We sell therapy equipment from a catalogue to rehabilitation clinics, small practices and teaching labs.
They ask for a powered hand exoskeleton glove that opens and closes stiff fingers for a patient who cannot do it alone.

1. It moves four fingers together from straight to a fist and back, with the thumb free. The knuckles travel at least 80 degrees, in 5 s or less each way.
2. It gives 10 N at each of the four fingertips at once, throughout the stroke.
3. No fingertip ever sees more than 25 N, even if one finger is caught. With the power off, a helper can free the hand without tools.
4. It fits hands up to 90 mm across the knuckles and fingertips of 15 to 20 mm. The same unit serves right and left hands.
5. It is worn on the forearm. Mass 650 g without its lead; at most 350 mm long and 160 mm wide.
6. Whatever is strapped to the patient comes off the drive by hand, so that a clinic can keep one set for each patient. What holds the fingertips is cheap to renew.
7. It runs from our existing controller: 12 V, 2 A, a serial pair, and a latching stop button that must cut the motor's power directly. The controller's lead ends in a shielded 8-way modular plug to IEC 60603-7. Rated work draws no more than 8 W.
8. Use is indoors and dry, with wiping but no rinsing. It lasts a million open-and-close cycles without regreasing.
9. We expect to sell 200 a year. Parts and assembly should cost no more than 1,400 euros a unit, with no more than 15,000 euros of tooling in all.

# The design

**What four fingertips ask of a knuckle**

1. **Load case.** The open hand is the worst. The farthest fingertip loop then lies 93 mm ahead of the knuckle axis and 53 mm ahead of a second pivot that turns 0.6 times as far (decision 4). With all four taken there, the drive needs 40 N × (93 + 0.6 × 53) mm = 5.0 Nm. I rate it at 5 Nm and limit it at 6.

2. **One motor.** A motor for each finger would allow separate motion, which nobody asks for. Four gearmotors of about 115 g weigh 460 g, most of the 650 g allowed, and cost four times as much. One motor therefore drives a crossbar, and all four fingers hang from it.

**Getting torque past the hand**

3. **Gears down both sides.** The knuckle axis runs through the hand, so the drive must pass beside it. The layers of each hub take 19.3 mm, which leaves 104 mm between the hubs and makes 143 mm overall.
   - A push rod loses lever at both ends of a 90 degree swing, to cos 45° = 0.71, and the open end needs the most torque.
   - A belt on a pulley the size of the hub gear would pull 2.5 Nm / 11.2 mm = 223 N, too much for the 4 mm or so of width inside a thin arm.
   - Each arm therefore holds a pinion of 18 teeth, three idlers and a hub gear of 28, module 0.8. At the limit the first mesh carries 360 N, or about 367 MPa at an idler's tooth root (360 / (3.5 × 0.8 × 0.35)). Hence case-hardened 16MnCr5.

4. **A second, geared pivot.** A bar on a plain swinging link turns only 90 degrees, too little to roll the fingertips into a fist. A fixed sun of 18 teeth in each hub drives a gear of 30 on the bar through two idlers. The bar then turns 90 × 1.6 = 144 degrees, with no second motor and no cable across a joint.

5. **Motor across the forearm.** Lengthwise, it would need bevel gears. Crosswise, its 79 mm body fits the 139 mm housing and every gear is a plain spur.
   - The head gives 2.2 Nm. Through 34/17 and 28/18, with 74% left at worst, that is 2.2 × 3.11 × 0.74 = 5.06 Nm.
   - At the limit the motor pinion's teeth carry 2.6 Nm / 5.1 mm = 510 N. Its far end runs in a bronze bush, which spares the head's own bearing.
   - A 6 mm cross shaft times both sides, so the bar's two ends move together.

**Holding a finger without hurting it**

6. **Segmented guides.** Rigid rods would suit one finger length. Chains of 10 mm links, hinged from 5 degrees past straight to 30 degrees of curl, follow the finger over its back. A 1.5 × 3 mm titanium spring wire through each chain carries the push. The ring finger's has the longest lever, 82 mm from its clip to the line of push on the nail, where 10 N gives 820 / 2.25 = 364 MPa.

7. **A square bar.** The 5 mm square takes each guide's moment without a set screw. Two fingers a side twist it with at most 20 N × 89 mm = 1.78 Nm, or 68 MPa in 7075. Clips slide along it to suit the hand, and a rubber cord brakes them.

8. **A saddle that lets go.** A current limit alone fails item 3: one caught finger would take 6 Nm / 0.125 m = 48 N. Each fingertip saddle therefore hangs on two sprung balls. At 9 N a ball in a 1.8 mm hole, it releases at 2 × 9 × tan 36.9° = 13.5 N without friction, and at an estimated 15 to 22 N with it. The same joint frees the hand when the power is off.

9. **Tape loops.** With a 16 mm fingertip the tape laps by 34 mm. A 22 mm one takes up π × 6 = 19 mm and leaves 15.

**Standing on a forearm**

10. **Splint and tongue.** The length limit lets the cuff end 192 mm behind the knuckles, which gives it a long lever against the fingers. The drive slides onto a tongue on the splint's plate and latches. At the bracket's mouth the tongue carries 40 N × 140 mm = 5.6 Nm. Its two rails, 14.5 mm wide together and 5 mm thick, see 93 MPa. The latch's button needs 1.8 N/mm × 4.5 mm, about 8 N.

11. **Chassis.** A 2.5 mm plate of 7075 joins mount, bearing blocks and bracket. It has no window between mount and bracket, where the drive's whole torque passes.

**Power, stop and sensing**

12. One board in the housing carries the socket, motor bridge, zero switch and an angle sensor under a magnet on the cross shaft. Motor power leaves by the lead, passes the stop button and returns, so the button works whatever the software does. The current limit falls from 0.65 A open to 0.38 A closed, as the fingers' lever shortens. A six-way cable joins motor and board.

**Making 200 a year**

- Moulded acetal: only the guide link. At 38 a unit, 7,600 a year, it earns the one mould.
- Sintered PA12: housing shells, guide clips, finger rests, saddles, latch and knobs, which need no moulds.
- Milled aluminium: 7075 for arms, links, bar blocks, chassis and tongue; 6061 for mount, bearing blocks and bracket. Pockets open to one face, so that a cutter reaches them.
- Milled or turned acetal: link covers, cheeks and caps; the arm covers are laser-cut.
- Hobbed steel: 20 gears. Keys fall on whole numbers of teeth, so a gear is right whichever way it goes on.
- Cut and sewn: cuff, pad and straps.
- Bought: gearmotor, bearings, bushes, spring wires, ball plungers, magnet, switch, lead and fasteners.

**Order of assembly and service**

1. Press bearings into gears; build each link, timed by a rigging pin, and grease it.
2. Build each arm, then add link, cheek and cap.
3. Pin the guides, thread their wires, and pull-test each saddle.
4. Build mount, motor, cross shaft and bearing blocks; screw them and the bracket to the chassis.
5. Add both arms at the same angle, slide in the board, and close the housing.
6. Push in the bar, thread on the guides, and tighten the knobs.
7. Screw and rivet the splint together, slide the drive onto it, plug in the lead and calibrate.

For service, loose knobs let the bar slide aside and the guides come off its end.

**Check against the brief**

1. Travel and time: met; 90 degrees, where 80 are asked, at 24 degrees/s takes 3.75 s of the 5 allowed. Thumb: nothing holds it, but in closing a link swings down on its side. A trial must show that it stays clear, or that link needs a guard.
2. 10 N on four fingers: to be tested. The rating leaves no real margin, 5.06 against 5.0 Nm before the moving parts' own weight, and rests on gear losses. With each finger at its own reach, load and weight ask 4.8 Nm. If the drive falls short, a higher gear ratio must trade spare time for torque.
3. 25 N limit and release by hand: to be tested, as friction sets the upper force. The lowest release lies close to the 12 to 14 N that the drive can give.
4. Hand width: to be tested on a 90 mm hand. There are 104 mm clear at the knuckles. Padded wings down the sides of the hand would, on the splint's curve, stand only about 73 mm apart at their edges, 17 mm less than the widest knuckles. Wings set 90 mm apart would, with 6.5 mm of pad, plate and strap a side, fill 103 of those 104 mm. Behind the knuckles the plate and pad therefore lie on the back of the hand only, where the straps are riveted, and end about 6 mm below the pad's top. Beside the hand pass only the straps and their wire loops, 90 + 2 × (1.5 + 2 × 1.6) = 99.4 mm in all. The trial must show whether the pad's curve suits the flatter back of so wide a hand. It must also show whether the four strap rivets hurt: their backs stand 0.6 mm proud of the pad, where the splint bears on the hand as the fingers open. If either fails, the pad must be reshaped or cover the rivets. Fingertips: met, 13 to 22 mm. Left hand: the guides go on in reverse order; fit to be tested.
5. Size: met, about 310 × 143 mm against 350 × 160. Mass: missed, at an estimated 750 g. Steel gears, ball bearings and a stiff splint cost the difference. They carry the load, so I see no cheap way to save 100 g: would the buyer accept 750 g?
6. Splint off by hand: met, with one button at about 8 N; the saddles pull off their guides. Finger loops, each about 100 mm of tape, unthread for renewal.
7. Controller: met; at its rated 2.2 Nm the motor takes 0.55 A, so rated work draws (0.55 + 0.04) A × 12 V = 7.1 W of the 8 allowed. At the current limit it reaches 8.3 W.
8. A million cycles: to be tested. The chassis is the weakest part of the structure, with an estimated 131 MPa at one screw hole against a handbook 159 for polished 7075. The milled plate's own limit must be worked out, and the plate thickened there if it is lower than the stress. The brushed motor must run 1,000,000 × 7.5 s, or 2,080 hours; its maker must confirm that, or a longer-lived motor take its place. The sharp corners of the clips' eyes also need a fatigue test. Covers overlap but have no seals, so wiping is to be tested too.
9. Cost: not costed, neither the 1,400 euros a unit nor the 15,000 of tooling. One motor, one mould and sintered shells serve it.

Two more points are open: the sensors sit before the arm gears, so an estimated 10 mm of play at the fingertip goes unmeasured. If tests show that this hides a caught finger, a sensor must go on the knuckle. There is no brake; the gear head's friction has to hold the pose under load, or the motor needs one.

I won't release the model that follows before the tests above are passed, the cost is worked out and holds, and the buyer has agreed to the mass.

design.py (build123d, millimetres) builds the pieces and their assembly, and ends with product, the parts list, where each made piece names the folder of its shop programs. Its other words: bodies: what moves as one, the first standing still; joins: how the copies of a body hold; joints: a tree, each at 0 in the pose drawn; stops: copies that meet at the end of a range; loops: pins that close a linkage; couples: gears, screws, belts and cables; followers: pushed along until they touch; springs: their two ends; cables: drawn only; order: each copy with the way it comes from, and how far; show: about six seconds of the product at work; stands: false if it is held, hung or bolted down; mounted: what a wall, door or bench holds; yearly: how many are made in a year; spec: the ratings, loads, sizes and flows of such a product; drives: what moves each axis; tools: tool points with their payload. Part 1 of 4:

FILE: design.py
"""Forearm-worn hand exoskeleton: one gearmotor swings two geared links, whose crossbar curls four fingers through segmented guides."""

import functools
import math
from itertools import accumulate

from build123d import *


# x runs to the fingers and y to the wearer's left. Heights count from the knuckle axis, which lies at x = 0.
HUB_Z = 63
RIGHT, LEFT = -1, 1
SIDES = (RIGHT, LEFT)
KNUCKLE_RANGE = (-30, 60)  # from straight fingers to a fist; at the closing stop the loops are still 4 clear of the hand strap
OVERRUN = 2  # from the controller's limits to the hard stops

# Threads: pitch, clearance hole, countersunk head
PITCH = {2: 0.4, 2.5: 0.45, 3: 0.5, 4: 0.7}
CLEAR = {2: 2.2, 2.5: 2.7, 3: 3.2, 4: 4.3}
SUNK_HEAD = 2.24
LEAD_IN = 0.3
DRILL_POINT = 0.3  # its length, as a share of the diameter
PIN_PRESS = 0.02  # the seat of an m6 dowel is reamed so much under its size

# Gearing: 410:1 head, 17:34 to the cross shaft, 18:28 down each arm, and 18:30 from the sun to the bar
# All teeth are case-hardened; they and the open bearings are packed for life with lithium grease, NLGI 2.
HEAD_RATIO = 410
MOTOR_MODULE, MOTOR_TEETH, WHEEL_TEETH = 0.6, 17, 34
MODULE, PINION_TEETH, ARM_TEETH = 0.8, 18, 28
SUN_TEETH, IDLER_TEETH, ROLL_TEETH = 18, 24, 30
PRESSURE_ANGLE, BACKLASH = 20, 0.03
PINION_W, ARM_GEAR_W, LINK_GEAR_W, ROLL_GEAR_W = 4.8, 3.5, 2.5, 2.8
ARM_BEARING, LINK_BEARING = (16, 10.4, 4), (12, 9.2, 2.5)  # 688 and MR128, open: outside, inner ring, width
POST_BORE_D, POST_D, POST_FOOT_D, RING_PRESS = 8, 7.96, 9.4, 0.01  # inner rings are bonded on their posts, down on the foot
BUSH_D, BUSH_OD, BUSH_L, BRONZE_PRESS = 8, 10, 4, 0.03  # pressed in on a sizing mandrel, which keeps the bore
DOWEL_D, DOWEL_L, DOWEL_CIRCLE, DOWEL_ANGLES = 3, 6, 7.9, (60, 180, 300)  # tight in the bar block, which they drive, and bonded in the roll gear
DOWEL_SEAT, DOWEL_SLIP = DOWEL_D - PIN_PRESS, DOWEL_D + PIN_PRESS
RIG_HOLE_D, RIG_SEAT_DEPTH, POST_BORE, POST_BORE_DEPTH = 3.2, 0.6, 5, 4
# Every key has a whole number of teeth to a flat or a dowel, so a gear is right whichever way it goes on.
PINION_HEX, SUN_HEX, HEX_PLAY = 5, 7, 0.02
SHAFT_HEX_PLAY, PINION_MOUTH_D = 0.07, 6.6  # the play covers what the pinion's bore moves in hardening; its mouth finds the shaft inside the closed arm
HUB_KEY_D, HUB_KEY_FLATS, HUB_KEY_PRESS = 20, 18.4, 0.04
RUNNING = 0.03  # a side, where a hub turns in a bore

# Side arm, from its hub toward the housing
ARM_ANGLE = 146
ARM_Y, ARM_T, ARM_FLOOR, ARM_WALL = 71.5, 6.5, 1.3, 1.3  # floor and wall
ARM_W, ARM_L, HUB_R, CREASE_R, EDGE_R = 30, 81.5, 22.5, 1.6, 1
ARM_POSTS = [k * MODULE * ARM_TEETH for k in range(4)]
SHAFT_REACH = ARM_POSTS[-1] + MODULE * (ARM_TEETH + PINION_TEETH) / 2
ARM_SCREWS = [(ARM_POSTS[3], 0), (79.5, 10.5), (79.5, -10.5)]
ARM_DOWEL, ARM_DOWEL_D, ARM_DOWEL_L, ARM_DOWEL_DEPTH = (88, -10.7), 2.5, 8, 3
ARM_CHANNEL_L, PINION_ROOM_R, POCKET_R = 74, 8.4, 2.1
STOP_PIN_D, STOP_PIN_L, STOP_RIB_W, STOP_RIB_START = 3, 8, 4.4, 15.2
COVER_T, COVER_START, COVER_BORE = 1.5, 17.6, 9
INDEX_CIRCLE, INDEX_D = 6.5, 1.5
PAD_D = 5.5  # pads on the bearing block pass through the cover, so that the arm is clamped on metal
COVER_Y = ARM_Y - ARM_T
INNER_Y = COVER_Y - COVER_T
GAP = 0.3  # between the layers of a hub

# Swing link, from its hub to the bar's pivot
LINK_ANGLE = 16
LINK_W, LINK_T, LINK_FLOOR, LINK_WALL, TIP_R = 27, 5.5, 1.2, 1.3, 14.5  # floor and wall
LINK_POSTS = list(accumulate(MODULE * (a + b) / 2 for a, b in ((SUN_TEETH, IDLER_TEETH), (IDLER_TEETH, IDLER_TEETH), (IDLER_TEETH, ROLL_TEETH))))
LINK_L = LINK_POSTS[-1]
LINK_Y = COVER_Y - GAP
IDLER_ROOM_R, LINK_FOOT = 10.9, 2.8
HUB_SCREWS, HUB_BOSS_D = [(-7, 12), (-7, -12)], 5.5
WAIST_SCREWS = [((LINK_POSTS[0] + LINK_POSTS[1]) / 2, side * 10.4) for side in SIDES]
TIP_SCREWS, TIP_TAP_DEPTH = [(44, 10.6), (44, -10.6)], 3.2
TIP_PIN_D, TIP_PIN_L, TIP_PIN_SLIP = 4, 12, 4.02
LID_WINDOWS, LID_WINDOW_D, LID_WINDOW_CIRCLE = (-73, 73, 180), 11, 15  # under the cheek
LINK_WINDOWS, LINK_WINDOW_D, LINK_WINDOW_CIRCLE = (-88, -55, 55, 88, 160, 200), 7, 16  # toward the arm
LID_Y, LID_T, LID_H, LID_RELIEF, LID_STEP_R, LID_HORN = LINK_Y - LINK_T, 1.5, 6.5, 4.4, 20.5, 8.5
RAMP = 30  # the steps of both cheeks lean by this

# Hub cheek, cap and sun gear
CHEEK_Y, CHEEK_T, CHEEK_FOOT_R = LID_Y - LID_T - GAP, 3, 27.2
CHEEK_H = INNER_Y - CHEEK_Y + CHEEK_T
TAB_W, TAB_T, TAB_ROOT = 8.5, 3, 29.5
CHEEK_WINDOWS, CHEEK_WINDOW_D, CHEEK_WINDOW_CIRCLE = 7, 10.5, 14.1  # under the cap
CAP_D, CAP_T, CAP_EDGE, CAP_DISH, CAP_DISH_R = 40, 2.2, 1, 0.4, 17
CAP_RECESS_D, CAP_BOSS_D, CAP_BOSS_H = 13.5, 16, 1
CAP_HOLLOW, CAP_HOLLOW_DEPTH = (18, 37), 0.8  # a ring in its back
SUN_SPIGOT_D, SUN_SPIGOT_L, SUN_STUB_L, SUN_HUB_D, CAP_BORE = 6, 1, GAP + LINK_FOOT, 9, 6.2
SUN_SHOULDER = COVER_Y - CHEEK_Y
SUN_L = SUN_SHOULDER + CHEEK_T
SUN_HEX_END = SUN_L - CAP_BOSS_H - 0.1
WASHER_D, WASHER_T = 18, 0.25

# Bar block, crossbar and knob; places on the block count from its pivot
BLOCK_TILT = 20
BLOCK_Y, BLOCK_T, BLOCK_W = LID_Y - 0.2, 4, 12.5
HEAD_REAR, HEAD_FRONT, HEAD_LOW, HEAD_TOP = -15.5, -3.5, 20, 31
NECK_REAR, NECK_FRONT = (-11, 9), (7, 12)
BLOCK_WINDOW_D, BLOCK_WINDOW_CIRCLE = 9, 8.5
BAR_AT, BAR, BAR_PLAY = (-10.5, 24.5), 5, 0.1
KNOB_Y, KNOB_LIFT, KNOB_D, KNOB_H = 52, 0.5, 15, 12
KNOB_NECK_D, KNOB_NECK_H, KNOB_FACE_D, KNOB_EDGE = 10, 4, 13.4, 1.2
KNOB_FLUTES, KNOB_FLUTE_D, KNOB_GROOVES, KNOB_GROOVE_PITCH, KNOB_GROOVE_D = 30, 0.9, 3, 3.4, 1.2
KNOB_TURNS = {RIGHT: -58, LEFT: 38}
STUD_L, KNOB_INSERT_L = 12, 6

# Finger guides: the curl at each hinge, from the bar to the fingertip
FINGER_PITCH = 23.5
CURLS = {"little": (27, 19, 15, 14, 16, 17, 15, 12, 9),
         "ring": (11, 7, 7, 10, 16, 19, 19, 15, 13, 14, 18),
         "middle": (2, 5, 9, 15, 21, 24, 22, 17, 12, 8, 5),
         "index": (3, 4, 6, 13, 21, 25, 25, 20, 14, 8, 2)}
FINGER_Y = {finger: (k - 1.5) * FINGER_PITCH for k, finger in enumerate(CURLS)}
GUIDE_PITCH, GUIDE_CURL, GUIDE_R, GUIDE_NOSE, GUIDE_DRAFT = 10, 30, 3.8, 3.9, 0.7
GUIDE_HORN, GUIDE_CHIN, GUIDE_STOP_R = 4.7, 4.2, 0.5  # how far the two stops reach above and below the pin
GUIDE_BACK = 5  # how far a hinge opens past straight, so that no load in use brings it to its stop
GUIDE_W, GUIDE_WAIST, FORK_GAP, TONGUE_OUT, TONGUE_IN = 10.6, 8.8, 7, 6.6, 3.2
BRIDGE_T, BRIDGE_H, WIRE_Z, WIRE_W = 2, 6.4, 3.3, 1.5
BRIDGE_REAR, BRIDGE_FRONT = (GUIDE_PITCH - BRIDGE_T) / 2, (GUIDE_PITCH + BRIDGE_T) / 2
WIRE_H, WIRE_PLAY, WIRE_TIP = 3, 0.15, 10.5  # the wire stands on edge and slides in the bridges; its tip moves 1.5 in the finger rest, and has 4 each way
TERMINAL_D, TERMINAL_L, TERMINAL_EYE, TERMINAL_GRIP, TERMINAL_SEAT = 4.5, 10, 2.3, 6.2, 4.6
SEAM_D, SEAM_DEPTH = 0.8, 0.15  # the seam along the middle of clips and bridges
GUIDE_PIN_D, GUIDE_PIN_L, GUIDE_PIN_TIGHT, GUIDE_PIN_FREE, CLIP_PIN_L = 2, 10, 1.95, 2.2, 8
SINTER_PLAY = 0.1  # a side: what sintered pieces need more than moulded ones
CLIP_W, CLIP_TOP, CLIP_FRONT, CLIP_LOW, CLIP_WIRE_Z = 8.5, 11, 4.4, -6, 6.2  # a roof of 2.5 lies over the terminal
CLIP_PIN = (CLIP_FRONT + BRIDGE_REAR, CLIP_WIRE_Z - WIRE_Z)
CLIP_REAR, CLIP_TAIL, CLIP_BEAD_D = -6.5, -10, 3.4
CLIP_EYE, CLIP_BROACH = 5.04, BAR + BAR_PLAY  # the eye as sintered, and the broach that trues it
CORD_D, CORD_L, CORD_SEAT_L, CORD_SQUEEZE = 2.5, 5, 4.5, 0.65  # a rubber cord, wedged in its seat in the eye, brakes the clip
LITTLE_LAG = 15  # the little finger's clip may lag the bar by this, as that finger reaches the palm first
CLIP_ROOMS = (5.1, 12.9, 8.9, 8.9, 5.1)  # how far the guides slide until they meet a knob or each other
SLEEVE_LOW, SLEEVE_EDGE_R = 0.4, 0.6
SWIVEL_AT, SWIVEL_R = (17, (BRIDGE_H + SLEEVE_LOW) / 2), (BRIDGE_H - SLEEVE_LOW) / 2

# Finger saddle: it swivels on two sprung balls in the nose of the finger rest; places on it count from that swivel.
# Each ball presses 9 N into its hole, so the guide lets go of the finger at 15 to 22 N, in closing, in opening or when pulled off by hand.
DETENT_D, DETENT_L, DETENT_COLLAR_D, DETENT_COLLAR_T, DETENT_SEAT = 4, 5, 4.6, 0.9, 4.1
BALL_D, BALL_TRAVEL, BALL_LAND = 3, 1, 1.4
BALL_PILOT_D, BALL_HOLE_D = 1.65, 1.8  # the hole as sintered, and the drill that sizes it
BALL_SINK = (BALL_D - math.sqrt(BALL_D ** 2 - BALL_HOLE_D ** 2)) / 2
EAR_R, EAR_T, EAR_PLAY = 4, 1.8, 0.2
EAR_Y = GUIDE_WAIST / 2 + DETENT_COLLAR_T + EAR_PLAY
SHED_GAP, SHED_ANGLE, SADDLE_SWING = 1.2, 30, 30  # a nose that has let go slides down the saddle's floor and off past the fingertip
SADDLE_WALL, SADDLE_ANGLE, SADDLE_Z, SADDLE_CORE, SADDLE_CORE_D = 1.2, 25, -2, (5.6, -4.3), 3.6
LOOP_R, LOOP_W, WEBBING_T, LOOP_PLAY = 8.75, 10, 1.5, 0.25
LOOP_START, LOOP_RISE, LOOP_LAP, LOOP_TAB = 110, 45, 190, 9  # degrees round the fingertip, and the tab that opens the loop
LOOP_SLOT, SADDLE_HALF = WEBBING_T / 2 + LOOP_PLAY, LOOP_W / 2 + LOOP_PLAY + SADDLE_WALL
SHED_END = (SWIVEL_R + SHED_GAP) / math.cos(math.radians(SHED_ANGLE)) + (SADDLE_Z + SADDLE_HALF) * math.tan(math.radians(SHED_ANGLE))
LOOP_AT = SHED_END + SADDLE_WALL + LOOP_SLOT + LOOP_R

# Housing
HOUSING_W, HOUSING_FRONT, HOUSING_REAR, HOUSING_BOTTOM, HOUSING_WALL = 139, -44.3, -106, 25, 1.2  # floor and wall
HOUSING_BROW, HOUSING_RIDGE, HOUSING_TAIL = 58.5, (-60.5, 67), (-100.5, 64)
HOUSING_BOW_R, HOUSING_TUCK = 245, 2
BROW_R, RIDGE_R, TAIL_R, BELLY_R, FOOT_R, END_R = 9, 14, 6, 30, 4, 3
SEAM_Z, LIP_H, LIP_T, LIP_PLAY = 45.6, 1.5, 0.8, 0.2
COVER_POSTS = [(x, side * y) for x, y in ((-50.2, 53.7), (-87, 60.5)) for side in SIDES]
COVER_POST_D, COVER_STEM_D, COVER_BOSS_L, INSERT_L = 6.8, 4.2, 9.5, 4

# Chassis and drive
CHASSIS_Z, CHASSIS_T = HOUSING_BOTTOM + HOUSING_WALL, 2.5
DECK_Z = CHASSIS_Z + CHASSIS_T
CHASSIS_FRONT, CHASSIS_REAR, CHASSIS_END_REAR, CHASSIS_WAIST_Y, CHASSIS_END_Y = -46.8, -99, -90.5, 18.5, 63.2
CHASSIS_HIP = (-94, 23)
CHASSIS_WINDOWS = [(-88, -67, -55, -40), (-90.5, -80, -23, 37), (-74, -57, 23, 53), (-71, -53, -13, 9), (-89, -77, 47.5, 55), (-96.5, -85, -9, 9)]
CHASSIS_WINDOW_R, FOOT_DOWEL_D, FOOT_DOWEL_DEPTH, DOWEL_SLOT_L = 6, 2, 4, 2.6
SHAFT_D, SHAFT_SLIP, BEARING_D, BEARING_W, BEARING_RING_D, BEARING_LIP_D = 6, 6.02, 13, 5, 8.2, 11
SHAFT_BORE, WHEEL_PIN_D, WHEEL_PIN_L, WHEEL_RECESS_D, WHEEL_RECESS_DEPTH = 3.5, 2, 10, 15, 4.2
SHAFT_END_Y = ARM_Y - ARM_FLOOR - 0.4
PILLOW_T, PILLOW_FEET, PILLOW_TAP_DEPTH, PILLOW_WINDOW, PILLOW_WINDOW_D = 6, (-78, -63.5), 6.5, (-59.3, 45), 8
PILLOW_DOWELS, PILLOW_FOOT_IN = (-73, -58), 3.5
PILLOW_WEB_T, PILLOW_WEB_CORNER, PILLOW_WEB_R = 4, (-62, 41), 3.5
PILLOW_OUTLINE = [(-81.5, DECK_Z), (-55, DECK_Z), (-51.5, 35), (-56, 56.5), (-67, 62), (-79.5, 52)]
MOTOR_SLOPE, MOTOR_Y, MOTOR_D, MOTOR_L, MOTOR_HEAD_L, ENCODER_D, ENCODER_L = -29.5, -32.5, 22, 79, 37, 16, 11
MOTOR_PILOT_D, MOTOR_PILOT_L, MOTOR_SHAFT_D, MOTOR_SHAFT_L, MOTOR_FLAT, MOTOR_FLAT_L = 12, 2, 4, 17.5, 1.5, 10.2
MOTOR_SCREW_CIRCLE, MOTOR_SCREW_ANGLES, MOTOR_TAP_DEPTH = 9, (90, 210, 330), 4
MOUNT_T, MOUNT_FEET, MOUNT_DOWEL_X, MOUNT_TAP_DEPTH, MOUNT_EYE_R, STEADY_OD = 5, (-76, -55), -69, 4.3, 7, 8
MOUNT_WINDOW, MOUNT_WINDOW_D = (-72.5, 38.5), 6.5
SPUR_Y, SPUR_W, SPUR_PLAY, D_BORE_PLAY = -39.8, 6, 0.2, 0.04
OUTRIGGER_W, OUTRIGGER_FLOOR, OUTRIGGER_R = 11, DECK_Z + 4.8, 3.1
OUTRIGGER_Z = MOTOR_Y - SPUR_Y + SPUR_W + SPUR_PLAY
MOUNT_L, PINION_L = OUTRIGGER_Z + BUSH_L, SPUR_W + SPUR_PLAY + BUSH_L
WHEEL_HUB_D, WHEEL_HUB_L, WHEEL_ROOT_R, SLEEVE_D = 10, 6, 0.6, 8
RING_Y = INNER_Y - BEARING_W
WHEEL_L = RING_Y + SPUR_Y
CAM_D, CAM_T, CAM_L, CAM_REACH, CAM_FINGER_W, CAM_TRIP = 11, 6, 8, 10.2, 4, 176
CAM_ANGLE = CAM_TRIP + KNUCKLE_RANGE[0] * ARM_TEETH / PINION_TEETH
POLE_ANGLE = sum(KNUCKLE_RANGE) / 2 * ARM_TEETH / PINION_TEETH  # the cam's pin lies level in mid-stroke
MAGNET_D, MAGNET_T = 12, 3  # bonded with its poles in line with the cam's pin, north to the fingers: its field at the sensor, straight under the shaft, is nil in mid-stroke

# Board and what stands on it
STANDOFF_HEX, STANDOFF_L, BOARD_T = 4, 6, 1.6
BOARD_Z = DECK_Z + STANDOFF_L
BOARD_TOP = BOARD_Z + BOARD_T
BOARD_OUTLINE = [(-69.5, -31), (-69.5, 44.5), (-68, 46), (-68, 56.6), (-94.5, 56.6), (-101.5, 20), (-101.5, -20), (-99.5, -31)]
BOARD_HOLES = [(-94.5, -14), (-94.5, 14), (-77.5, -26), (-81, 43)]
HEADER_AT, HEADER_SIZE, HEADER_WALL, HEADER_FLOOR, HEADER_PLUG_H = (-90, 29), (4.5, 13.9, 6), 0.6, 1.5, 8
SWITCH_AT, SWITCH_SIZE, PLUNGER_X, PLUNGER_D, PLUNGER_UP, PLUNGER_TRAVEL = (-84, 53.5), (13.3, 5.3, 7), 3, 1.8, 4.2, 2.1  # Omron D2HW: it trips 0.8 down

# Lead: an 8P8C modular plug to IEC 60603-7 in its socket
JACK_SIZE, JACK_DEPTH, PLUG_RISE = (17.8, 15.3, 13.5), 12, 7.6
SOCKET_PEGS, SOCKET_PEG_D = [(HOUSING_REAR + 7.6, side * 5.7) for side in SIDES], 3.2
PLUG_W, PLUG_H, PLUG_OUT, PLUG_LATCH_W, PLUG_LATCH_T, PLUG_BARB = 11.7, 6.6, 4.5, 6, 0.8, 0.6
BOOT_L, BOOT_W, BOOT_TAIL_L, BOOT_RIBS, BOOT_TAIL_D, BOOT_SPINE, LEAD_D = 7, 11.5, 8.5, 5, (9.6, 6), 1, 4.4
BOOT_GRIP, BOOT_GRIP_H, PLUG_DIMPLE, PLUG_DIMPLE_DEPTH = (4, 6), 0.4, (2, 4), 0.3

# Splint: its plate is flat on top and rolled down at both sides
CROWN_Z, CROWN_HALF, WING_R, PLATE_T, PAD_T = 17, 13, 33, 2, 3
WING_Z = CROWN_Z - WING_R
PLATE_OUTLINE = [(-11.5, 12.5, 5), (-23, 12.5, 2), (-23, 27.5, 3), (-55, 30, 14),
                 (-100, 25, 40), (-123, 12, 20), (-179, 12, 10)]
WING_HOLE_X, WING_HOLE_D, WING_HOLE_ANGLE = (-57, -68, -79, -90), 7, 10  # on the section's neutral line
PAD_OUTLINE = [(-11.5, 12.5, 5), (-18, 12.5, 1), (-18, 29, 8), (-99, 35, 14), (-118, 17.5, 3)]
CUFF_X, CUFF_L, CUFF_R, CUFF_SIDE, CUFF_LAP = -192, 72, WING_R - PLATE_T + PAD_T / 2, 11.5, 86
LACE_X, LACE_PITCH, LACE_HOLES, LACE_ANGLE, LACE_D, LACE_SLOT_L = -186, 15, 5, 71, 3.4, 5.5
HEM_D, THREAD_D, STITCH_IN = 1.4, 0.6, 2.5
ZIGZAG_X, ZIGZAG_W, ZIGZAG_LEAN, ZIGZAG_STEP, ZIGZAG_STITCHES = -181, 1.6, 0.4, 2.5, 10
CUFF_STRAP_X, CUFF_STRAP_W, CUFF_STRAP_LAP, CUFF_RIVET_ANGLE, CUFF_RIVET_X = -175, 28, 48, 34, (-165.5, -153.5)
CUFF_STUD_X, CUFF_STUD_DROP = -134, 4
HAND_STRAP_X, HAND_STRAP_W, HAND_STRAP_START, HAND_STRAP_LEAVE = -42, 20, 3, 58
PALM_R, PALM_LAP = {RIGHT: 16, LEFT: 15}, 54
HAND_RIVET_ANGLE, HAND_RIVET_X = 17, (-37.2, -26.8)
STRAP_LOOP_WIRE = 1.6
RIVET_CAP_D, RIVET_CAP_H, RIVET_TUBE_D, RIVET_TUBE_L, RIVET_HOLE = 10, 1.6, 3.2, 3.8, 3.3
RIVET_POST_D, RIVET_POST_L, RIVET_BACK_D, RIVET_BACK_T = 2.4, 5.2, 8, 0.6
REAR_CLIP_W, REAR_CLIP_LEG, REAR_CLIP_T, REAR_CLIP_GAP = 7.8, 4.5, 0.5, 2.8

# Tongue, spacer, bracket and latch
TONGUE_Z, TONGUE_T, TONGUE_W, TONGUE_FRONT, TONGUE_REAR, TONGUE_R = 21, 5, 25.5, -12, -77, 5
SLOT_W, SLOT_FRONT, SLOT_REAR = 11, -25.8, -54
TONGUE_HOLE, TONGUE_HOLE_D = (-67, -1), 10
TONGUE_SCREWS, TONGUE_HEAD_D, TONGUE_SINK_D = [(-19, 6), (-19, -6)], 7.5, 7.9
TONGUE_LEAD, NOSE_DROP, NOSE_SLOPE, NOTCH_W, NOTCH_DEPTH, NOTCH_R = (7, 3.5), 1.5, 30, 8.8, 3, 1.1
SPACER_FRONT, SPACER_REAR, SPACER_GAP_X = -11, -46, -28.4
SPACER_SCREWS, PAD_HOLE_D = [(-14.5, 0), *[(x, side * 9) for x in (-33, -42) for side in SIDES]], 6.5
BRACKET_FRONT, BRACKET_REAR, BRACKET_W, BRACKET_Z = -46.8, -79, 41, 17.4
BRACKET_PLAY, BRACKET_SIDE_PLAY, MOUTH_LEAD, MOUTH_HALF = 0.1, 0.25, 0.8, 11
BRACKET_SCREWS = [(x, side * 16.7) for x in (-51.5, -75) for side in SIDES]
BRACKET_LOBE_W, BRACKET_LOBE_Y, BRACKET_WINDOW = 12, 26, (7, 15)
LATCH_X, LATCH_Z, LATCH_W, LATCH_T, LATCH_PLAY, LATCH_TRAVEL = -62, 18.6, 8, 2, 0.2, 3.5
TOOTH_Y, TOOTH_T, TOOTH_H, LATCH_HEAD_W, COLLAR_SIZE = 10.25, 4, 7.2, 14, (12, 2, 5)
ROD_W, BUTTON_Y, BUTTON_SIZE, STIRRUP_Y = 4.5, -56, (14, 3, 14), (-47, -43)
SPRING_D, SPRING_WIRE, SPRING_L, SPRING_FREE, SPRING_COILS, SPRING_ROOM = 5.4, 0.6, 10, 12, 5.5, 6.4
SPLINT_TRAVEL = 70

BASE = (Align.CENTER, Align.CENTER, Align.MIN)
HANG = (Align.CENTER, Align.CENTER, Align.MAX)


def polar(radius, angle, centre=(0, 0)):
    return centre[0] + radius * math.cos(math.radians(angle)), centre[1] + radius * math.sin(math.radians(angle))


def turned(point, angle, centre=(0, 0)):
    return polar(point[1], angle + 90, polar(point[0], angle, centre))


def meshed(phase, count, mate, line):
    """The angle of a tooth of the mate that lies along line from a gear with a tooth at phase."""
    return line + 180 + 180 / mate - (phase - line) * count / mate


def train(phase, counts, line):
    return list(accumulate(zip(counts, counts[1:]), lambda at, pair: meshed(at, *pair, line), initial=phase))


SHAFT_AT = polar(SHAFT_REACH, ARM_ANGLE)
MOTOR_AT = polar(MOTOR_MODULE * (MOTOR_TEETH + WHEEL_TEETH) / 2, MOTOR_SLOPE, SHAFT_AT)
TIP_AT = polar(LINK_L, LINK_ANGLE)
BAR_CENTRE = turned(BAR_AT, -BLOCK_TILT, TIP_AT)
ARM_PHASES = train(LINK_ANGLE, (*[ARM_TEETH] * 4, PINION_TEETH), ARM_ANGLE)
LINK_PHASES = train(ARM_ANGLE, (SUN_TEETH, IDLER_TEETH, IDLER_TEETH, ROLL_TEETH), LINK_ANGLE)
SHAFT_PHASE, ROLL_PHASE = ARM_PHASES[-1], LINK_PHASES[-1]
MOTOR_PHASE = meshed(SHAFT_PHASE, WHEEL_TEETH, MOTOR_TEETH, MOTOR_SLOPE)
GEAR_DOWELS = [polar(DOWEL_CIRCLE, angle) for angle in DOWEL_ANGLES]
BLOCK_DOWELS = [turned(at, ROLL_PHASE + BLOCK_TILT) for at in GEAR_DOWELS]
GEAR_WINDOWS = [polar(DOWEL_CIRCLE, angle + 60) for angle in DOWEL_ANGLES]
BLOCK_WINDOWS = [polar(BLOCK_WINDOW_CIRCLE, angle + 60 + ROLL_PHASE + BLOCK_TILT) for angle in DOWEL_ANGLES]
INDEX_ANGLE = (SHAFT_PHASE - ARM_ANGLE - (KNUCKLE_RANGE[1] + OVERRUN) * ARM_TEETH / PINION_TEETH) % 60
INDEX_HOLES = [polar(INDEX_CIRCLE, side * INDEX_ANGLE, (SHAFT_REACH, 0)) for side in SIDES]
RIG_SEAT = (LINK_L - DOWEL_CIRCLE, 0)
MOTOR_SCREWS = [polar(MOTOR_SCREW_CIRCLE, angle) for angle in MOTOR_SCREW_ANGLES]
WHEEL_PIN_Z = SPUR_W + WHEEL_HUB_L / 2
CAM_PIN_Z, CAM_PIN_ANGLE = CAM_L - CAM_T / 2 - RING_Y, POLE_ANGLE - SHAFT_PHASE  # in the cross shaft
CAM_PIN_TURN = CAM_ANGLE - POLE_ANGLE  # in the cam
LINK_HOLES = [polar(LINK_WINDOW_CIRCLE, angle) for angle in LINK_WINDOWS]
LID_HOLES = [polar(LID_WINDOW_CIRCLE, angle) for angle in LID_WINDOWS]
CHEEK_HOLES = [polar(CHEEK_WINDOW_CIRCLE, (k + 0.5) * 360 / CHEEK_WINDOWS) for k in range(CHEEK_WINDOWS)]
FOOT_SCREWS, FOOT_DOWELS = [[(x, side * (INNER_Y - inset)) for side in SIDES for x in places] for places, inset in ((PILLOW_FEET, PILLOW_FOOT_IN), (PILLOW_DOWELS, PILLOW_T / 2))]
MOUNT_SCREWS = [(x, MOTOR_Y - MOUNT_T / 2) for x in MOUNT_FEET]
MOUNT_DOWELS = [(MOUNT_DOWEL_X, MOTOR_Y - MOUNT_T / 2), (MOTOR_AT[0], MOTOR_Y - MOUNT_L + BUSH_L / 2)]
DOWEL_PAIRS = [FOOT_DOWELS[:2], FOOT_DOWELS[2:], MOUNT_DOWELS]  # the first of each stands in a slot of the chassis, the second in a reamed hole
ARM_FOOT = ARM_FLOOR + GAP
HUB_SHOULDER = ARM_T + GAP - ARM_FOOT
HUB_GEAR_L = HUB_SHOULDER + LINK_FLOOR
STOP_SPAN = math.degrees(math.asin((STOP_PIN_D + STOP_RIB_W) / 2 / LINK_POSTS[0]))
STOP_ANGLES = [LINK_ANGLE - ARM_ANGLE - limit + way * (OVERRUN + STOP_SPAN) for limit, way in zip(KNUCKLE_RANGE, (1, -1))]


def lapping(side, radius, under, top):
    """One half of a band round the forearm: from its lap underneath, through a bend of radius under, up one side."""
    return (-side * CROWN_HALF, WING_Z - CUFF_SIDE - under), 90 - side * 90, [2 * CROWN_HALF + radius - under, (under, side * 90), CUFF_SIDE, (radius, side * top)]


# Centre lines of the rolled pieces, across the arm: (start, heading, runs); a run is a length or (radius, angle), left turns positive.
PAD_R = WING_R - PLATE_T - PAD_T / 2
STRAP_R = WING_R + WEBBING_T / 2
CUFF_STRAP_R = CUFF_R + (PAD_T + WEBBING_T) / 2
PALM_CENTRE = {side: polar(2, -HAND_STRAP_LEAVE, polar(STRAP_R - radius, 90 - HAND_STRAP_LEAVE, (CROWN_HALF, WING_Z))) for side, radius in PALM_R.items()}
LAP_R = LOOP_R + WEBBING_T + 0.05
RISE_OFFSET = (LAP_R - LOOP_R) / (1 / math.cos(math.radians(LOOP_RISE)) - 1)
PLATE_PATH = ((0, CROWN_Z - PLATE_T / 2), 0, [CROWN_HALF, (WING_R - PLATE_T / 2, -60)])
PAD_PATH = ((0, WING_Z + PAD_R), 0, [CROWN_HALF, (PAD_R, -70)])
LINER_PATH = ((0, WING_Z + PAD_R), 0, [CROWN_HALF, (PAD_R, -90), CUFF_SIDE])
CUFF_PATHS = {side: lapping(side, CUFF_R, CUFF_R - WEBBING_T - PAD_T * (side == LEFT), CUFF_LAP) for side in SIDES}
CUFF_STRAP_PATHS = {side: lapping(side, CUFF_STRAP_R, CUFF_STRAP_R - WEBBING_T * (side == LEFT), CUFF_STRAP_LAP) for side in SIDES}
HAND_STRAP_PATHS = {side: ((-PALM_LAP / 2, z - PALM_R[side]), 0, [PALM_LAP / 2 + y, (PALM_R[side], 180 - HAND_STRAP_LEAVE), 2, (STRAP_R, HAND_STRAP_LEAVE - HAND_STRAP_START)])
                    for side, (y, z) in PALM_CENTRE.items()}
LOOP_PATH = (polar(LOOP_R, LOOP_START), LOOP_START - 90, [(LOOP_R, LOOP_RISE - 360), RISE_OFFSET * math.tan(math.radians(LOOP_RISE)), (LOOP_R - RISE_OFFSET, -LOOP_RISE),
                                                          (LAP_R, -LOOP_LAP), LOOP_TAB])
REAR_CLIP_PATH = ((REAR_CLIP_LEG, (REAR_CLIP_GAP + REAR_CLIP_T) / 2), 180, [REAR_CLIP_LEG, ((REAR_CLIP_GAP + REAR_CLIP_T) / 2, 180), REAR_CLIP_LEG])


def radial(x, side, radius, rise, drop=0):
    """A plane on a wing of the splint, rise degrees above its side, with z pointing outward."""
    y, z = polar(radius, rise, (CROWN_HALF, WING_Z - drop))
    return Plane((x, side * y, z), x_dir=(1, 0, 0), z_dir=(0, side * math.cos(math.radians(rise)), math.sin(math.radians(rise))))


# Each rivet: the plane under its cap, and its grip
CUFF_OUT_R = CUFF_R + PAD_T / 2
STRAP_END_RIVETS = {side: [(radial(x, side, STRAP_R + WEBBING_T / 2, 90 - HAND_RIVET_ANGLE), WEBBING_T + PLATE_T + PAD_T) for x in HAND_RIVET_X] for side in SIDES}
STRAP_RIVETS = {side: [(radial(x, side, CUFF_OUT_R + WEBBING_T, CUFF_RIVET_ANGLE), WEBBING_T + 2 * PAD_T) for x in CUFF_RIVET_X] for side in SIDES}
CUFF_RIVETS = {side: [*STRAP_RIVETS[side], (radial(CUFF_STUD_X, side, CUFF_OUT_R, 0, CUFF_STUD_DROP), 2 * PAD_T)] for side in SIDES}
HAND_RIVETS, LINER_RIVETS = [rivets[RIGHT] + rivets[LEFT] for rivets in (STRAP_END_RIVETS, CUFF_RIVETS)]
RIVETS = HAND_RIVETS + LINER_RIVETS
WING_HOLES = [radial(x, side, WING_R, 90 - WING_HOLE_ANGLE) for side in SIDES for x in WING_HOLE_X]
LACE_EYES = {side: [radial(LACE_X + k * LACE_PITCH, side, CUFF_OUT_R, LACE_ANGLE) for k in range(LACE_HOLES)] for side in SIDES}


# ---------------------------------------------------------------- features

def holes(places, d, z0, z1, plane=Plane.XY):
    with Locations(plane.offset(z0)), Locations(*places):
        Cylinder(d / 2, z1 - z0, align=BASE, mode=Mode.SUBTRACT)


def sinks(places, d, z, way, down_to=1):
    """90 degree countersinks, d across, in the face at z; way is 1 where the metal lies above that face."""
    with Locations(*[(*at, z) for at in places]):
        Cone(d / 2, down_to / 2, (d - down_to) / 2, rotation=(0 if way > 0 else 180, 0, 0), align=BASE, mode=Mode.SUBTRACT)


def lead_ins(places, d, z, way):
    sinks(places, d + 2 * LEAD_IN, z, way, d)


def gear_posts(part, places, foot, top):
    """Posts on a shoulder that bears on the inner ring only."""
    with Locations(*[(x, 0, foot) for x in places]):
        Cylinder(POST_FOOT_D / 2, top - foot, align=BASE, mode=Mode.SUBTRACT)
        Cylinder(POST_D / 2, top - foot, align=BASE)
    chamfer([e for e in part.edges().filter_by(GeomType.CIRCLE) if abs(e.radius - POST_D / 2) + abs(e.center().Z - top) < 0.001], LEAD_IN)


def foot_dowels(places):
    for d, depth in ((FOOT_DOWEL_D - PIN_PRESS, FOOT_DOWEL_DEPTH), (FOOT_DOWEL_D - 0.1, FOOT_DOWEL_DEPTH + 0.5)):
        holes(places, d, 0, depth, Plane.ZX.offset(DECK_Z))


def blind_taps(places, d, depth, plane=Plane.XY):
    holes(places, d, 0, depth, plane)
    holes(places, d - PITCH[d], 0, depth + 1.6 * PITCH[d], plane)


def block(x0, x1, y0, y1, z0, z1, mode=Mode.ADD):
    with Locations(((x0 + x1) / 2, (y0 + y1) / 2, (z0 + z1) / 2)):
        Box(abs(x1 - x0), abs(y1 - y0), abs(z1 - z0), mode=mode)


def nearest(sketch, point):
    return sketch.vertices().sort_by_distance((*point, 0))[0]


def rounded(corners):
    """A polygon through (x, y, corner radius)."""
    with BuildSketch() as shape:
        Polygon(*[c[:2] for c in corners], align=None)
        for x, y, radius in corners:
            if radius:
                fillet(nearest(shape, (x, y)), radius)
    return shape.sketch


def both_halves(corners):
    return [*corners, *[(x, -y, r) for x, y, r in reversed(corners)]]


def gear_outline(module, count):
    """Involute teeth, the first on the x axis."""
    pitch, angle = module * count / 2, math.radians(PRESSURE_ANGLE)
    base, tip, root = pitch * math.cos(angle), pitch + module, pitch - 1.25 * module

    def half(radius):
        roll = math.acos(min(1, base / radius))
        return math.degrees((math.pi * module / 2 - BACKLASH) / (2 * pitch) + math.tan(angle) - angle - math.tan(roll) + roll)

    low = max(base, root)
    with BuildSketch() as teeth:
        with BuildLine():
            for at in (k * 360 / count for k in range(count)):
                for way in (-1, 1):
                    ThreePointArc(*[polar(r, at + way * half(r)) for r in (low, (low + tip) / 2, tip)])
                    if low > root:
                        Line(*[polar(r, at + way * half(low)) for r in (root, low)])
                CenterArc((0, 0), tip, at - half(tip), 2 * half(tip))
                CenterArc((0, 0), root, at + half(low), 360 / count - 2 * half(low))
        make_face()
    return teeth.sketch


def hexagon(flats):
    with BuildSketch() as shape:
        RegularPolygon(flats / 2, 6, major_radius=False)
    return shape.sketch


def hub_key(under=0):
    """A round with four flats."""
    with BuildSketch() as key:
        Circle((HUB_KEY_D - under) / 2)
        Rectangle(HUB_KEY_FLATS - under, HUB_KEY_FLATS - under, mode=Mode.INTERSECT)
    return key.sketch


def centre_line(path):
    at, heading, runs = path
    with BuildLine() as line:
        for run in runs:
            if isinstance(run, tuple):
                at = JernArc(at, polar(1, heading), *run) @ 1
                heading += run[1]
            else:
                at = PolarLine(at, run, heading) @ 1
    return line.line


def band(path, thickness, mirrored=True):
    with BuildSketch() as section:
        trace(centre_line(path), thickness)
        if mirrored:
            mirror(about=Plane.YZ)
    return section.sketch


def draped(corners, path):
    """The middle surface of a rolled piece, trimmed to its outline from above."""
    half = [Face.extrude(Plane.YZ * edge, (CUFF_X, 0, 0)) for edge in centre_line(path).edges()]
    prism = Solid.extrude(Pos(0, 0, WING_Z) * rounded(both_halves(corners)).face(), (0, 0, 2 * WING_R))
    return [trimmed for face in half for trimmed in (face & prism).faces()]


def punch(planes, d, depth):
    for plane in planes:
        holes([(0, 0)], d, -depth, 1, plane)


def handed(side):
    if side == RIGHT:
        mirror(about=Plane.XZ, mode=Mode.REPLACE)


# ---------------------------------------------------------------- side arms

def arm_outline():
    with BuildSketch() as outline:
        Circle(HUB_R)
        SlotCenterPoint((ARM_L / 2, 0), (ARM_L, 0), ARM_W)
        fillet(outline.vertices().filter_by_position(Axis.X, 1, HUB_R), CREASE_R)
    return outline.sketch


def arm_pocket():
    """The room of the gear train; two ribs stop the link's pin."""
    with BuildSketch() as pocket:
        Circle(HUB_R - ARM_WALL)
        SlotCenterPoint((ARM_POSTS[3] / 2, 0), (ARM_POSTS[3], 0), MODULE * (ARM_TEETH + 2) + 1)
        with Locations((ARM_CHANNEL_L / 2, 0)):
            RectangleRounded(ARM_CHANNEL_L, ARM_W - 2 * ARM_WALL, POCKET_R)
        with Locations((SHAFT_REACH, 0)):
            Circle(PINION_ROOM_R)
        for angle in STOP_ANGLES:
            SlotCenterPoint(polar(HUB_R, angle), polar(STOP_RIB_START, angle), STOP_RIB_W, mode=Mode.SUBTRACT)
        fillet([v for v in pocket.vertices() if v.X < 12 and abs(math.hypot(v.X, v.Y) - HUB_R + ARM_WALL) < 0.01], POCKET_R)
        with Locations(*[(x, 0) for x in ARM_POSTS]):
            Circle(POST_FOOT_D / 2, mode=Mode.SUBTRACT)
    return pocket.sketch


def side_arm(side):
    with BuildPart() as arm:
        extrude(arm_outline(), ARM_T)
        fillet(arm.edges().group_by(Axis.Z)[0], EDGE_R)
        extrude(Plane.XY.offset(ARM_FLOOR) * arm_pocket(), ARM_T, mode=Mode.SUBTRACT)
        gear_posts(arm, ARM_POSTS, ARM_FOOT, ARM_T)
        lead_ins([(0, 0)], SUN_SPIGOT_D, ARM_T, -1)
        holes([(0, 0)], SUN_SPIGOT_D, ARM_T - SUN_SPIGOT_L - 0.2, ARM_T)
        holes([(0, 0)], 4, 0, ARM_T)
        holes([(ARM_POSTS[1], 0)], POST_BORE, ARM_T - POST_BORE_DEPTH, ARM_T)
        holes([(ARM_POSTS[2], 0)], 2.5, 0, ARM_T)
        holes(ARM_SCREWS, CLEAR[3], 0, ARM_T)
        sinks(ARM_SCREWS, 3 * SUNK_HEAD, 0, 1)
        holes([ARM_DOWEL], ARM_DOWEL_D + 0.05, ARM_T - ARM_DOWEL_DEPTH - 0.5, ARM_T)
        handed(side)
    return arm.part


def make_side_arm_right():
    return side_arm(RIGHT)


def make_side_arm_left():
    return side_arm(LEFT)


def make_arm_cover():
    """One piece for both arms, with a dowel hole and an index hole for either.

    Timing: with the link on its closing stop, a corner of the pinion's hexagon points at the lower index hole.
    """
    with BuildPart() as cover:
        extrude(arm_outline(), COVER_T)
        extrude(relief(HUB_R + GAP, COVER_START), COVER_T, mode=Mode.SUBTRACT)
        holes([(SHAFT_REACH, 0)], COVER_BORE, 0, COVER_T)
        holes(INDEX_HOLES, INDEX_D, 0, COVER_T)
        holes(ARM_SCREWS, PAD_D + GAP, 0, COVER_T)
        holes([(ARM_POSTS[2], 0)], CLEAR[2.5], 0, COVER_T)
        holes([(ARM_DOWEL[0], side * ARM_DOWEL[1]) for side in SIDES], CLEAR[ARM_DOWEL_D], 0, COVER_T)
    return cover.part


def cheek_outline():
    with BuildSketch() as outline:
        Circle(CHEEK_FOOT_R)
        Rectangle(2 * CHEEK_FOOT_R, ARM_W, align=(Align.MIN, Align.CENTER), mode=Mode.INTERSECT)
        Circle(HUB_R)
        SlotCenterPoint((ARM_POSTS[1], 0), (ARM_POSTS[2], 0), TAB_W)
        fillet([v for v in outline.vertices() if 1 < v.X < HUB_R or HUB_R < v.X < CHEEK_FOOT_R and abs(v.Y) < TAB_W], CREASE_R)
    return outline.sketch


def relief(radius, horn):
    """The room in which a hub turns under its cheek; it ends square at x = horn, so that no edge is a feather."""
    with BuildSketch() as room:
        Circle(radius)
        with Locations((horn, 0)):
            Rectangle(3 * radius, 3 * radius, align=(Align.MAX, Align.CENTER))
    return room.sketch


def make_hub_cheek():
    rise = CHEEK_H - TAB_T
    with BuildPart() as cheek:
        extrude(cheek_outline(), CHEEK_H)
        with BuildSketch(Plane.XZ):
            Polygon((CHEEK_FOOT_R, TAB_T), (ARM_L, TAB_T), (ARM_L, CHEEK_H), (CHEEK_FOOT_R - rise * math.tan(math.radians(RAMP)), CHEEK_H), align=None)
        revolve(axis=Axis.Z, mode=Mode.SUBTRACT)
        tab = extrude(cheek_outline(), TAB_T, mode=Mode.PRIVATE).split(Plane.YZ.offset(TAB_ROOT))
        add(tab - tab.fillet(EDGE_R, tab.edges().group_by(Axis.Z)[-1].sort_by(Axis.X)[1:]), mode=Mode.SUBTRACT)
        extrude(relief(HUB_R + GAP, COVER_START), CHEEK_H - CHEEK_T, mode=Mode.SUBTRACT)
        extrude(hexagon(SUN_HEX), CHEEK_H, mode=Mode.SUBTRACT)
        holes([(0, 0)], CAP_BOSS_D, CHEEK_H - CAP_BOSS_H, CHEEK_H)
        holes(CHEEK_HOLES, CHEEK_WINDOW_D, 0, CHEEK_H)
        holes([(ARM_POSTS[2], 0)], CLEAR[2.5], 0, TAB_T)
        sinks([(ARM_POSTS[2], 0)], 2.5 * SUNK_HEAD, TAB_T, -1)
    return cheek.part


def cap_profile():
    """(radius, height) round the hub cap, from its bore over the back to the dished face."""
    boss, rim = CAP_BOSS_D / 2 - 0.05, CAP_D / 2
    return [(CAP_BORE / 2, -CAP_BOSS_H), (boss - LEAD_IN, -CAP_BOSS_H), (boss, LEAD_IN - CAP_BOSS_H), (boss, 0), (rim, 0), (rim, CAP_T - CAP_EDGE),
            (rim - CAP_EDGE, CAP_T), (CAP_DISH_R, CAP_T), (CAP_RECESS_D / 2, CAP_T - CAP_DISH), (CAP_RECESS_D / 2, 0), (CAP_BORE / 2, 0)]


def cap_hollow():
    with BuildSketch() as ring:
        Circle(CAP_HOLLOW[1] / 2)
        Circle(CAP_HOLLOW[0] / 2, mode=Mode.SUBTRACT)
    return ring.sketch


def make_hub_cap():
    with BuildPart() as cap:
        with BuildSketch(Plane.XZ):
            Polygon(*cap_profile(), align=None)
        revolve(axis=Axis.Z)
        extrude(cap_hollow(), CAP_HOLLOW_DEPTH, mode=Mode.SUBTRACT)
    return cap.part


# ---------------------------------------------------------------- gears

def ring_gear(count, width, bore):
    with BuildPart() as gear:
        extrude(gear_outline(MODULE, count), width)
        holes([(0, 0)], bore, 0, width)
        lead_ins([(0, 0)], bore, 0, 1)
    return gear.part


def make_arm_idler():
    return ring_gear(ARM_TEETH, ARM_GEAR_W, ARM_BEARING[0] - RING_PRESS)


def make_link_idler():
    return ring_gear(IDLER_TEETH, LINK_GEAR_W, LINK_BEARING[0] - RING_PRESS)


def make_hub_gear():
    """Its key is pressed into the link's floor, up to the shoulders of the four flats."""
    with BuildPart() as gear:
        extrude(gear_outline(MODULE, ARM_TEETH), ARM_GEAR_W)
        Cylinder(HUB_KEY_D / 2, HUB_SHOULDER, align=BASE)
        extrude(hub_key(), HUB_GEAR_L)
        holes([(0, 0)], ARM_BEARING[0] - RING_PRESS, 0, HUB_GEAR_L)
        lead_ins([(0, 0)], ARM_BEARING[0] - RING_PRESS, 0, 1)
    return gear.part


def make_roll_gear():
    with BuildPart() as gear:
        add(ring_gear(ROLL_TEETH, ROLL_GEAR_W, BUSH_OD))
        holes(GEAR_DOWELS, DOWEL_SLIP, 0, ROLL_GEAR_W)
        holes(GEAR_WINDOWS, RIG_HOLE_D, 0, ROLL_GEAR_W)
    return gear.part


def make_arm_pinion():
    with BuildPart() as gear:
        extrude(gear_outline(MODULE, PINION_TEETH), PINION_W)
        extrude(hexagon(PINION_HEX), PINION_W, mode=Mode.SUBTRACT)
        for face, way in ((0, 1), (PINION_W, -1)):
            sinks([(0, 0)], PINION_MOUTH_D, face, way)
    return gear.part


def make_sun_gear():
    """The hub screw bears on its nose and clamps it to the arm's post; the cheek keys it, and the link turns on its hub."""
    with BuildPart() as sun:
        Cylinder((SUN_SPIGOT_D - HEX_PLAY) / 2, SUN_SPIGOT_L, align=HANG)
        Cylinder(POST_D / 2, SUN_STUB_L, align=BASE)
        extrude(Plane.XY.offset(SUN_STUB_L) * gear_outline(MODULE, SUN_TEETH), LINK_GEAR_W)
        with Locations((0, 0, SUN_STUB_L)):
            Cylinder(SUN_HUB_D / 2 - RUNNING, SUN_SHOULDER - SUN_STUB_L, align=BASE)
        extrude(Plane.XY.offset(SUN_SHOULDER) * hexagon(SUN_HEX - HEX_PLAY), SUN_HEX_END - SUN_SHOULDER)
        Cylinder(SUN_SPIGOT_D / 2, SUN_L, align=BASE)
        holes([(0, 0)], CLEAR[4], -SUN_SPIGOT_L, SUN_L)
    return sun.part


def d_bore():
    with BuildSketch() as bore:
        Circle(MOTOR_SHAFT_D / 2 + D_BORE_PLAY)
        with Locations((MOTOR_FLAT + D_BORE_PLAY, 0)):
            Rectangle(MOTOR_SHAFT_D, 2 * MOTOR_SHAFT_D, align=(Align.MIN, Align.CENTER), mode=Mode.SUBTRACT)
    return bore.sketch


def make_motor_pinion():
    """The flat of the motor's shaft drives it; its journal runs in the outrigger, which takes most of the tooth load."""
    with BuildPart() as pinion:
        extrude(gear_outline(MOTOR_MODULE, MOTOR_TEETH), SPUR_W)
        Cylinder(BUSH_D / 2 - RUNNING, PINION_L, align=BASE)
        extrude(d_bore(), PINION_L, mode=Mode.SUBTRACT)
    return pinion.part

def make_shaft_wheel():
    """Its sleeve bears on the inner ring of the right bearing."""
    with BuildPart() as wheel:
        extrude(gear_outline(MOTOR_MODULE, WHEEL_TEETH), SPUR_W)
        Cylinder(WHEEL_HUB_D / 2, SPUR_W + WHEEL_HUB_L, align=BASE)
        fillet([e for e in wheel.edges().filter_by(GeomType.CIRCLE) if abs(e.radius - WHEEL_HUB_D / 2) + abs(e.center().Z - SPUR_W) < 0.001], WHEEL_ROOT_R)
        Cylinder(SLEEVE_D / 2, WHEEL_L, align=BASE)
        holes([(0, 0)], SHAFT_SLIP, 0, WHEEL_L)
        holes([(0, 0)], WHEEL_RECESS_D, 0, WHEEL_RECESS_DEPTH)
        lead_ins([(0, 0)], SHAFT_SLIP, WHEEL_L, -1)
        holes([(0, WHEEL_PIN_Z)], WHEEL_PIN_D, -WHEEL_HUB_D, WHEEL_HUB_D, Plane.YZ)
    return wheel.part


def make_cross_shaft():
    """A quenched and tempered tube along z, which points to the right arm; both hexagons are timed alike."""
    with BuildPart() as shaft:
        Cylinder(SHAFT_D / 2, 2 * COVER_Y)
        extrude(hexagon(PINION_HEX - SHAFT_HEX_PLAY), SHAFT_END_Y, both=True)
        chamfer([edge for edge in shaft.edges() if abs(edge.center().Z) > SHAFT_END_Y - 0.01], LEAD_IN)
        holes([(0, 0)], SHAFT_BORE, -SHAFT_END_Y, SHAFT_END_Y)
        holes([(0, WHEEL_PIN_Z - SPUR_Y)], WHEEL_PIN_D, -SHAFT_D, SHAFT_D, Plane.YZ)
        holes([(0, CAM_PIN_Z)], WHEEL_PIN_D, -SHAFT_D, SHAFT_D, Plane.YZ.rotated((0, 0, CAM_PIN_ANGLE)))
    return shaft.part


def cam_outline():
    with BuildSketch() as outline:
        Circle(CAM_D / 2)
        SlotCenterPoint((CAM_REACH / 2, 0), (CAM_REACH, 0), CAM_FINGER_W)
        fillet(outline.vertices().filter_by_position(Axis.X, 1, CAM_D / 2), CREASE_R)
    return outline.sketch


def make_zero_cam():
    """Pinned to the shaft; its finger trips the zero switch, and its sleeve bears on the inner ring of the left bearing."""
    with BuildPart() as cam:
        extrude(cam_outline(), CAM_T)
        Cylinder(SLEEVE_D / 2, CAM_L, align=BASE)
        holes([(0, 0)], SHAFT_SLIP, 0, CAM_L)
        lead_ins([(0, 0)], SHAFT_SLIP, 0, 1)
        holes([(0, CAM_T / 2)], WHEEL_PIN_D, -CAM_D, CAM_D, Plane.YZ.rotated((0, 0, CAM_PIN_TURN)))
    return cam.part


# ---------------------------------------------------------------- swing links and bar

def link_outline():
    with BuildSketch() as outline:
        Circle(HUB_R)
        Rectangle(LINK_L, LINK_W, align=(Align.MIN, Align.CENTER))
        with Locations((LINK_L, 0)):
            Circle(TIP_R)
        fillet(outline.vertices().filter_by_position(Axis.X, 1, LINK_L), CREASE_R)
    return outline.sketch


def link_pocket():
    with BuildSketch() as pocket:
        Circle(HUB_R - LINK_WALL)
        SlotCenterPoint((LINK_POSTS[1] / 2, 0), (LINK_POSTS[1], 0), 2 * IDLER_ROOM_R)
        with Locations((LINK_L, 0)):
            Circle(TIP_R - LINK_WALL)
        with Locations(*[(x, 0) for x in LINK_POSTS]):
            Circle(POST_FOOT_D / 2, mode=Mode.SUBTRACT)
        with Locations(*HUB_SCREWS, *WAIST_SCREWS):
            Circle(HUB_BOSS_D / 2, mode=Mode.SUBTRACT)
        fillet([v for v in pocket.vertices() if abs(abs(v.Y) - IDLER_ROOM_R) < 0.01 and abs(v.X - WAIST_SCREWS[0][0]) < HUB_BOSS_D], POCKET_R)
    return pocket.sketch


def make_swing_link():
    """Timing: a rigging pin through the bar block and the roll gear stands in the seat in its floor, and the sun goes in with two flats square to the link."""
    with BuildPart() as link:
        extrude(link_outline(), LINK_T)
        fillet(link.edges().group_by(Axis.Z)[0], EDGE_R)
        extrude(Plane.XY.offset(LINK_FLOOR) * link_pocket(), LINK_T, mode=Mode.SUBTRACT)
        gear_posts(link, LINK_POSTS[:2], LINK_FOOT, LINK_T)
        gear_posts(link, LINK_POSTS[2:], LINK_FLOOR + GAP / 2, LINK_T)
        extrude(hub_key(HUB_KEY_PRESS), LINK_FLOOR, mode=Mode.SUBTRACT)
        holes(LINK_HOLES, LINK_WINDOW_D, 0, LINK_FLOOR)
        holes([RIG_SEAT], RIG_HOLE_D, LINK_FLOOR - RIG_SEAT_DEPTH, LINK_FLOOR)
        holes([(LINK_POSTS[0], 0)], STOP_PIN_D - PIN_PRESS, 0, LINK_T)
        holes([(LINK_L, 0)], TIP_PIN_D - PIN_PRESS, 0, LINK_T)
        holes([(LINK_POSTS[1], 0)], POST_BORE, LINK_T - POST_BORE_DEPTH, LINK_T)
        holes(HUB_SCREWS + WAIST_SCREWS, 2, 0, LINK_T)
        holes(TIP_SCREWS, CLEAR[2], 0, LINK_T)
        sinks(TIP_SCREWS, 2 * SUNK_HEAD, 0, 1)
    return link.part


def lid_relief():
    return Pos(LINK_L, 0) * Rot(0, 0, 180) * relief(TIP_R + GAP, LID_HORN)


def make_link_cover():
    """It steps inward at the tip and forms the second cheek of the bar's pivot."""
    with BuildPart() as lid:
        with Locations((LINK_L, 0, LID_T)):
            Cone(LID_STEP_R, LID_STEP_R - (LID_H - LID_T) * math.tan(math.radians(RAMP)), LID_H - LID_T, align=BASE)
        Box(4 * LINK_L, 4 * HUB_R, LID_T, align=BASE)
        extrude(link_outline(), LID_H, mode=Mode.INTERSECT)
        extrude(lid_relief(), LID_RELIEF, mode=Mode.SUBTRACT)
        holes([(0, 0)], SUN_HUB_D, 0, LID_T)
        lead_ins([(0, 0)], SUN_HUB_D, 0, 1)
        holes([(LINK_L, 0)], TIP_PIN_SLIP, 0, LID_H)
        lead_ins([(LINK_L, 0)], TIP_PIN_SLIP, LID_RELIEF, 1)
        holes(LID_HOLES, LID_WINDOW_D, 0, LID_T)
        holes(HUB_SCREWS + WAIST_SCREWS, CLEAR[2], 0, LID_T)
        sinks(HUB_SCREWS + WAIST_SCREWS, 2 * SUNK_HEAD, LID_T, -1)
        blind_taps(TIP_SCREWS, 2, TIP_TAP_DEPTH)
    return lid.part


def block_head():
    return rounded([(HEAD_REAR, HEAD_LOW, 0.5), (HEAD_FRONT, HEAD_LOW, 0.5), (HEAD_FRONT, HEAD_TOP, 0.5), (HEAD_REAR, HEAD_TOP, 0.5)])


def block_outline():
    with BuildSketch() as outline:
        Circle(TIP_R)
        Polygon(NECK_REAR, NECK_FRONT, (HEAD_FRONT, HEAD_LOW + 1), (HEAD_FRONT, HEAD_TOP - 1), (HEAD_REAR, HEAD_TOP - 1), (HEAD_REAR, HEAD_LOW - 1), align=None)
        add(block_head())
        fillet([v for v in outline.vertices() if v.Y > 1 and abs(math.hypot(v.X, v.Y) - TIP_R) < 0.01] + [nearest(outline, (HEAD_FRONT, HEAD_LOW + 1))], POCKET_R)
    return outline.sketch


def bar_block(side):
    with BuildPart() as holder:
        extrude(block_outline(), BLOCK_T)
        extrude(block_head(), BLOCK_W)
        with Locations(BAR_AT):
            Box(BAR + BAR_PLAY, BAR + BAR_PLAY, BLOCK_W, align=BASE, mode=Mode.SUBTRACT)
        holes([(0, 0)], TIP_PIN_D + 0.05, 0, BLOCK_T)
        lead_ins([(0, 0)], TIP_PIN_D + 0.05, 0, 1)
        holes(BLOCK_DOWELS, DOWEL_SEAT, 0, BLOCK_T)
        holes(BLOCK_WINDOWS, BLOCK_WINDOW_D, 0, BLOCK_T)
        holes([(BLOCK_Y - KNOB_Y, BAR_AT[0])], 4, BAR_AT[1], HEAD_TOP, Plane.ZX)
        handed(side)
    return holder.part


def make_bar_block_right():
    return bar_block(RIGHT)


def make_bar_block_left():
    return bar_block(LEFT)


def make_crossbar():
    with BuildPart() as bar:
        Box(BAR, 2 * BLOCK_Y, BAR)
    return bar.part


def make_knob():
    rim = KNOB_H - KNOB_EDGE
    with BuildPart() as knob:
        with BuildSketch(Plane.XZ):
            Polygon((0, 0), (KNOB_NECK_D / 2, 0), (KNOB_NECK_D / 2, KNOB_NECK_H - 1), (KNOB_D / 2, KNOB_NECK_H), (KNOB_D / 2, rim - 0.5), (KNOB_FACE_D / 2, rim),
                    (KNOB_FACE_D / 2, KNOB_H - 0.4), (KNOB_FACE_D / 2 - 0.4, KNOB_H), (0, KNOB_H), align=None)
        revolve(axis=Axis.Z)
        holes([polar(KNOB_D / 2, (k + 0.5) * 360 / KNOB_FLUTES) for k in range(KNOB_FLUTES)], KNOB_FLUTE_D, 0, KNOB_H)
        holes([((k - (KNOB_GROOVES - 1) / 2) * KNOB_GROOVE_PITCH, KNOB_H + 0.1) for k in range(KNOB_GROOVES)], KNOB_GROOVE_D, -KNOB_D, KNOB_D, Plane.YZ)
        holes([(0, 0)], 5, 0, KNOB_INSERT_L)  # for an M4 heat-set insert
        holes([(0, 0)], CLEAR[4], 0, KNOB_INSERT_L + 2.5)
    return knob.part
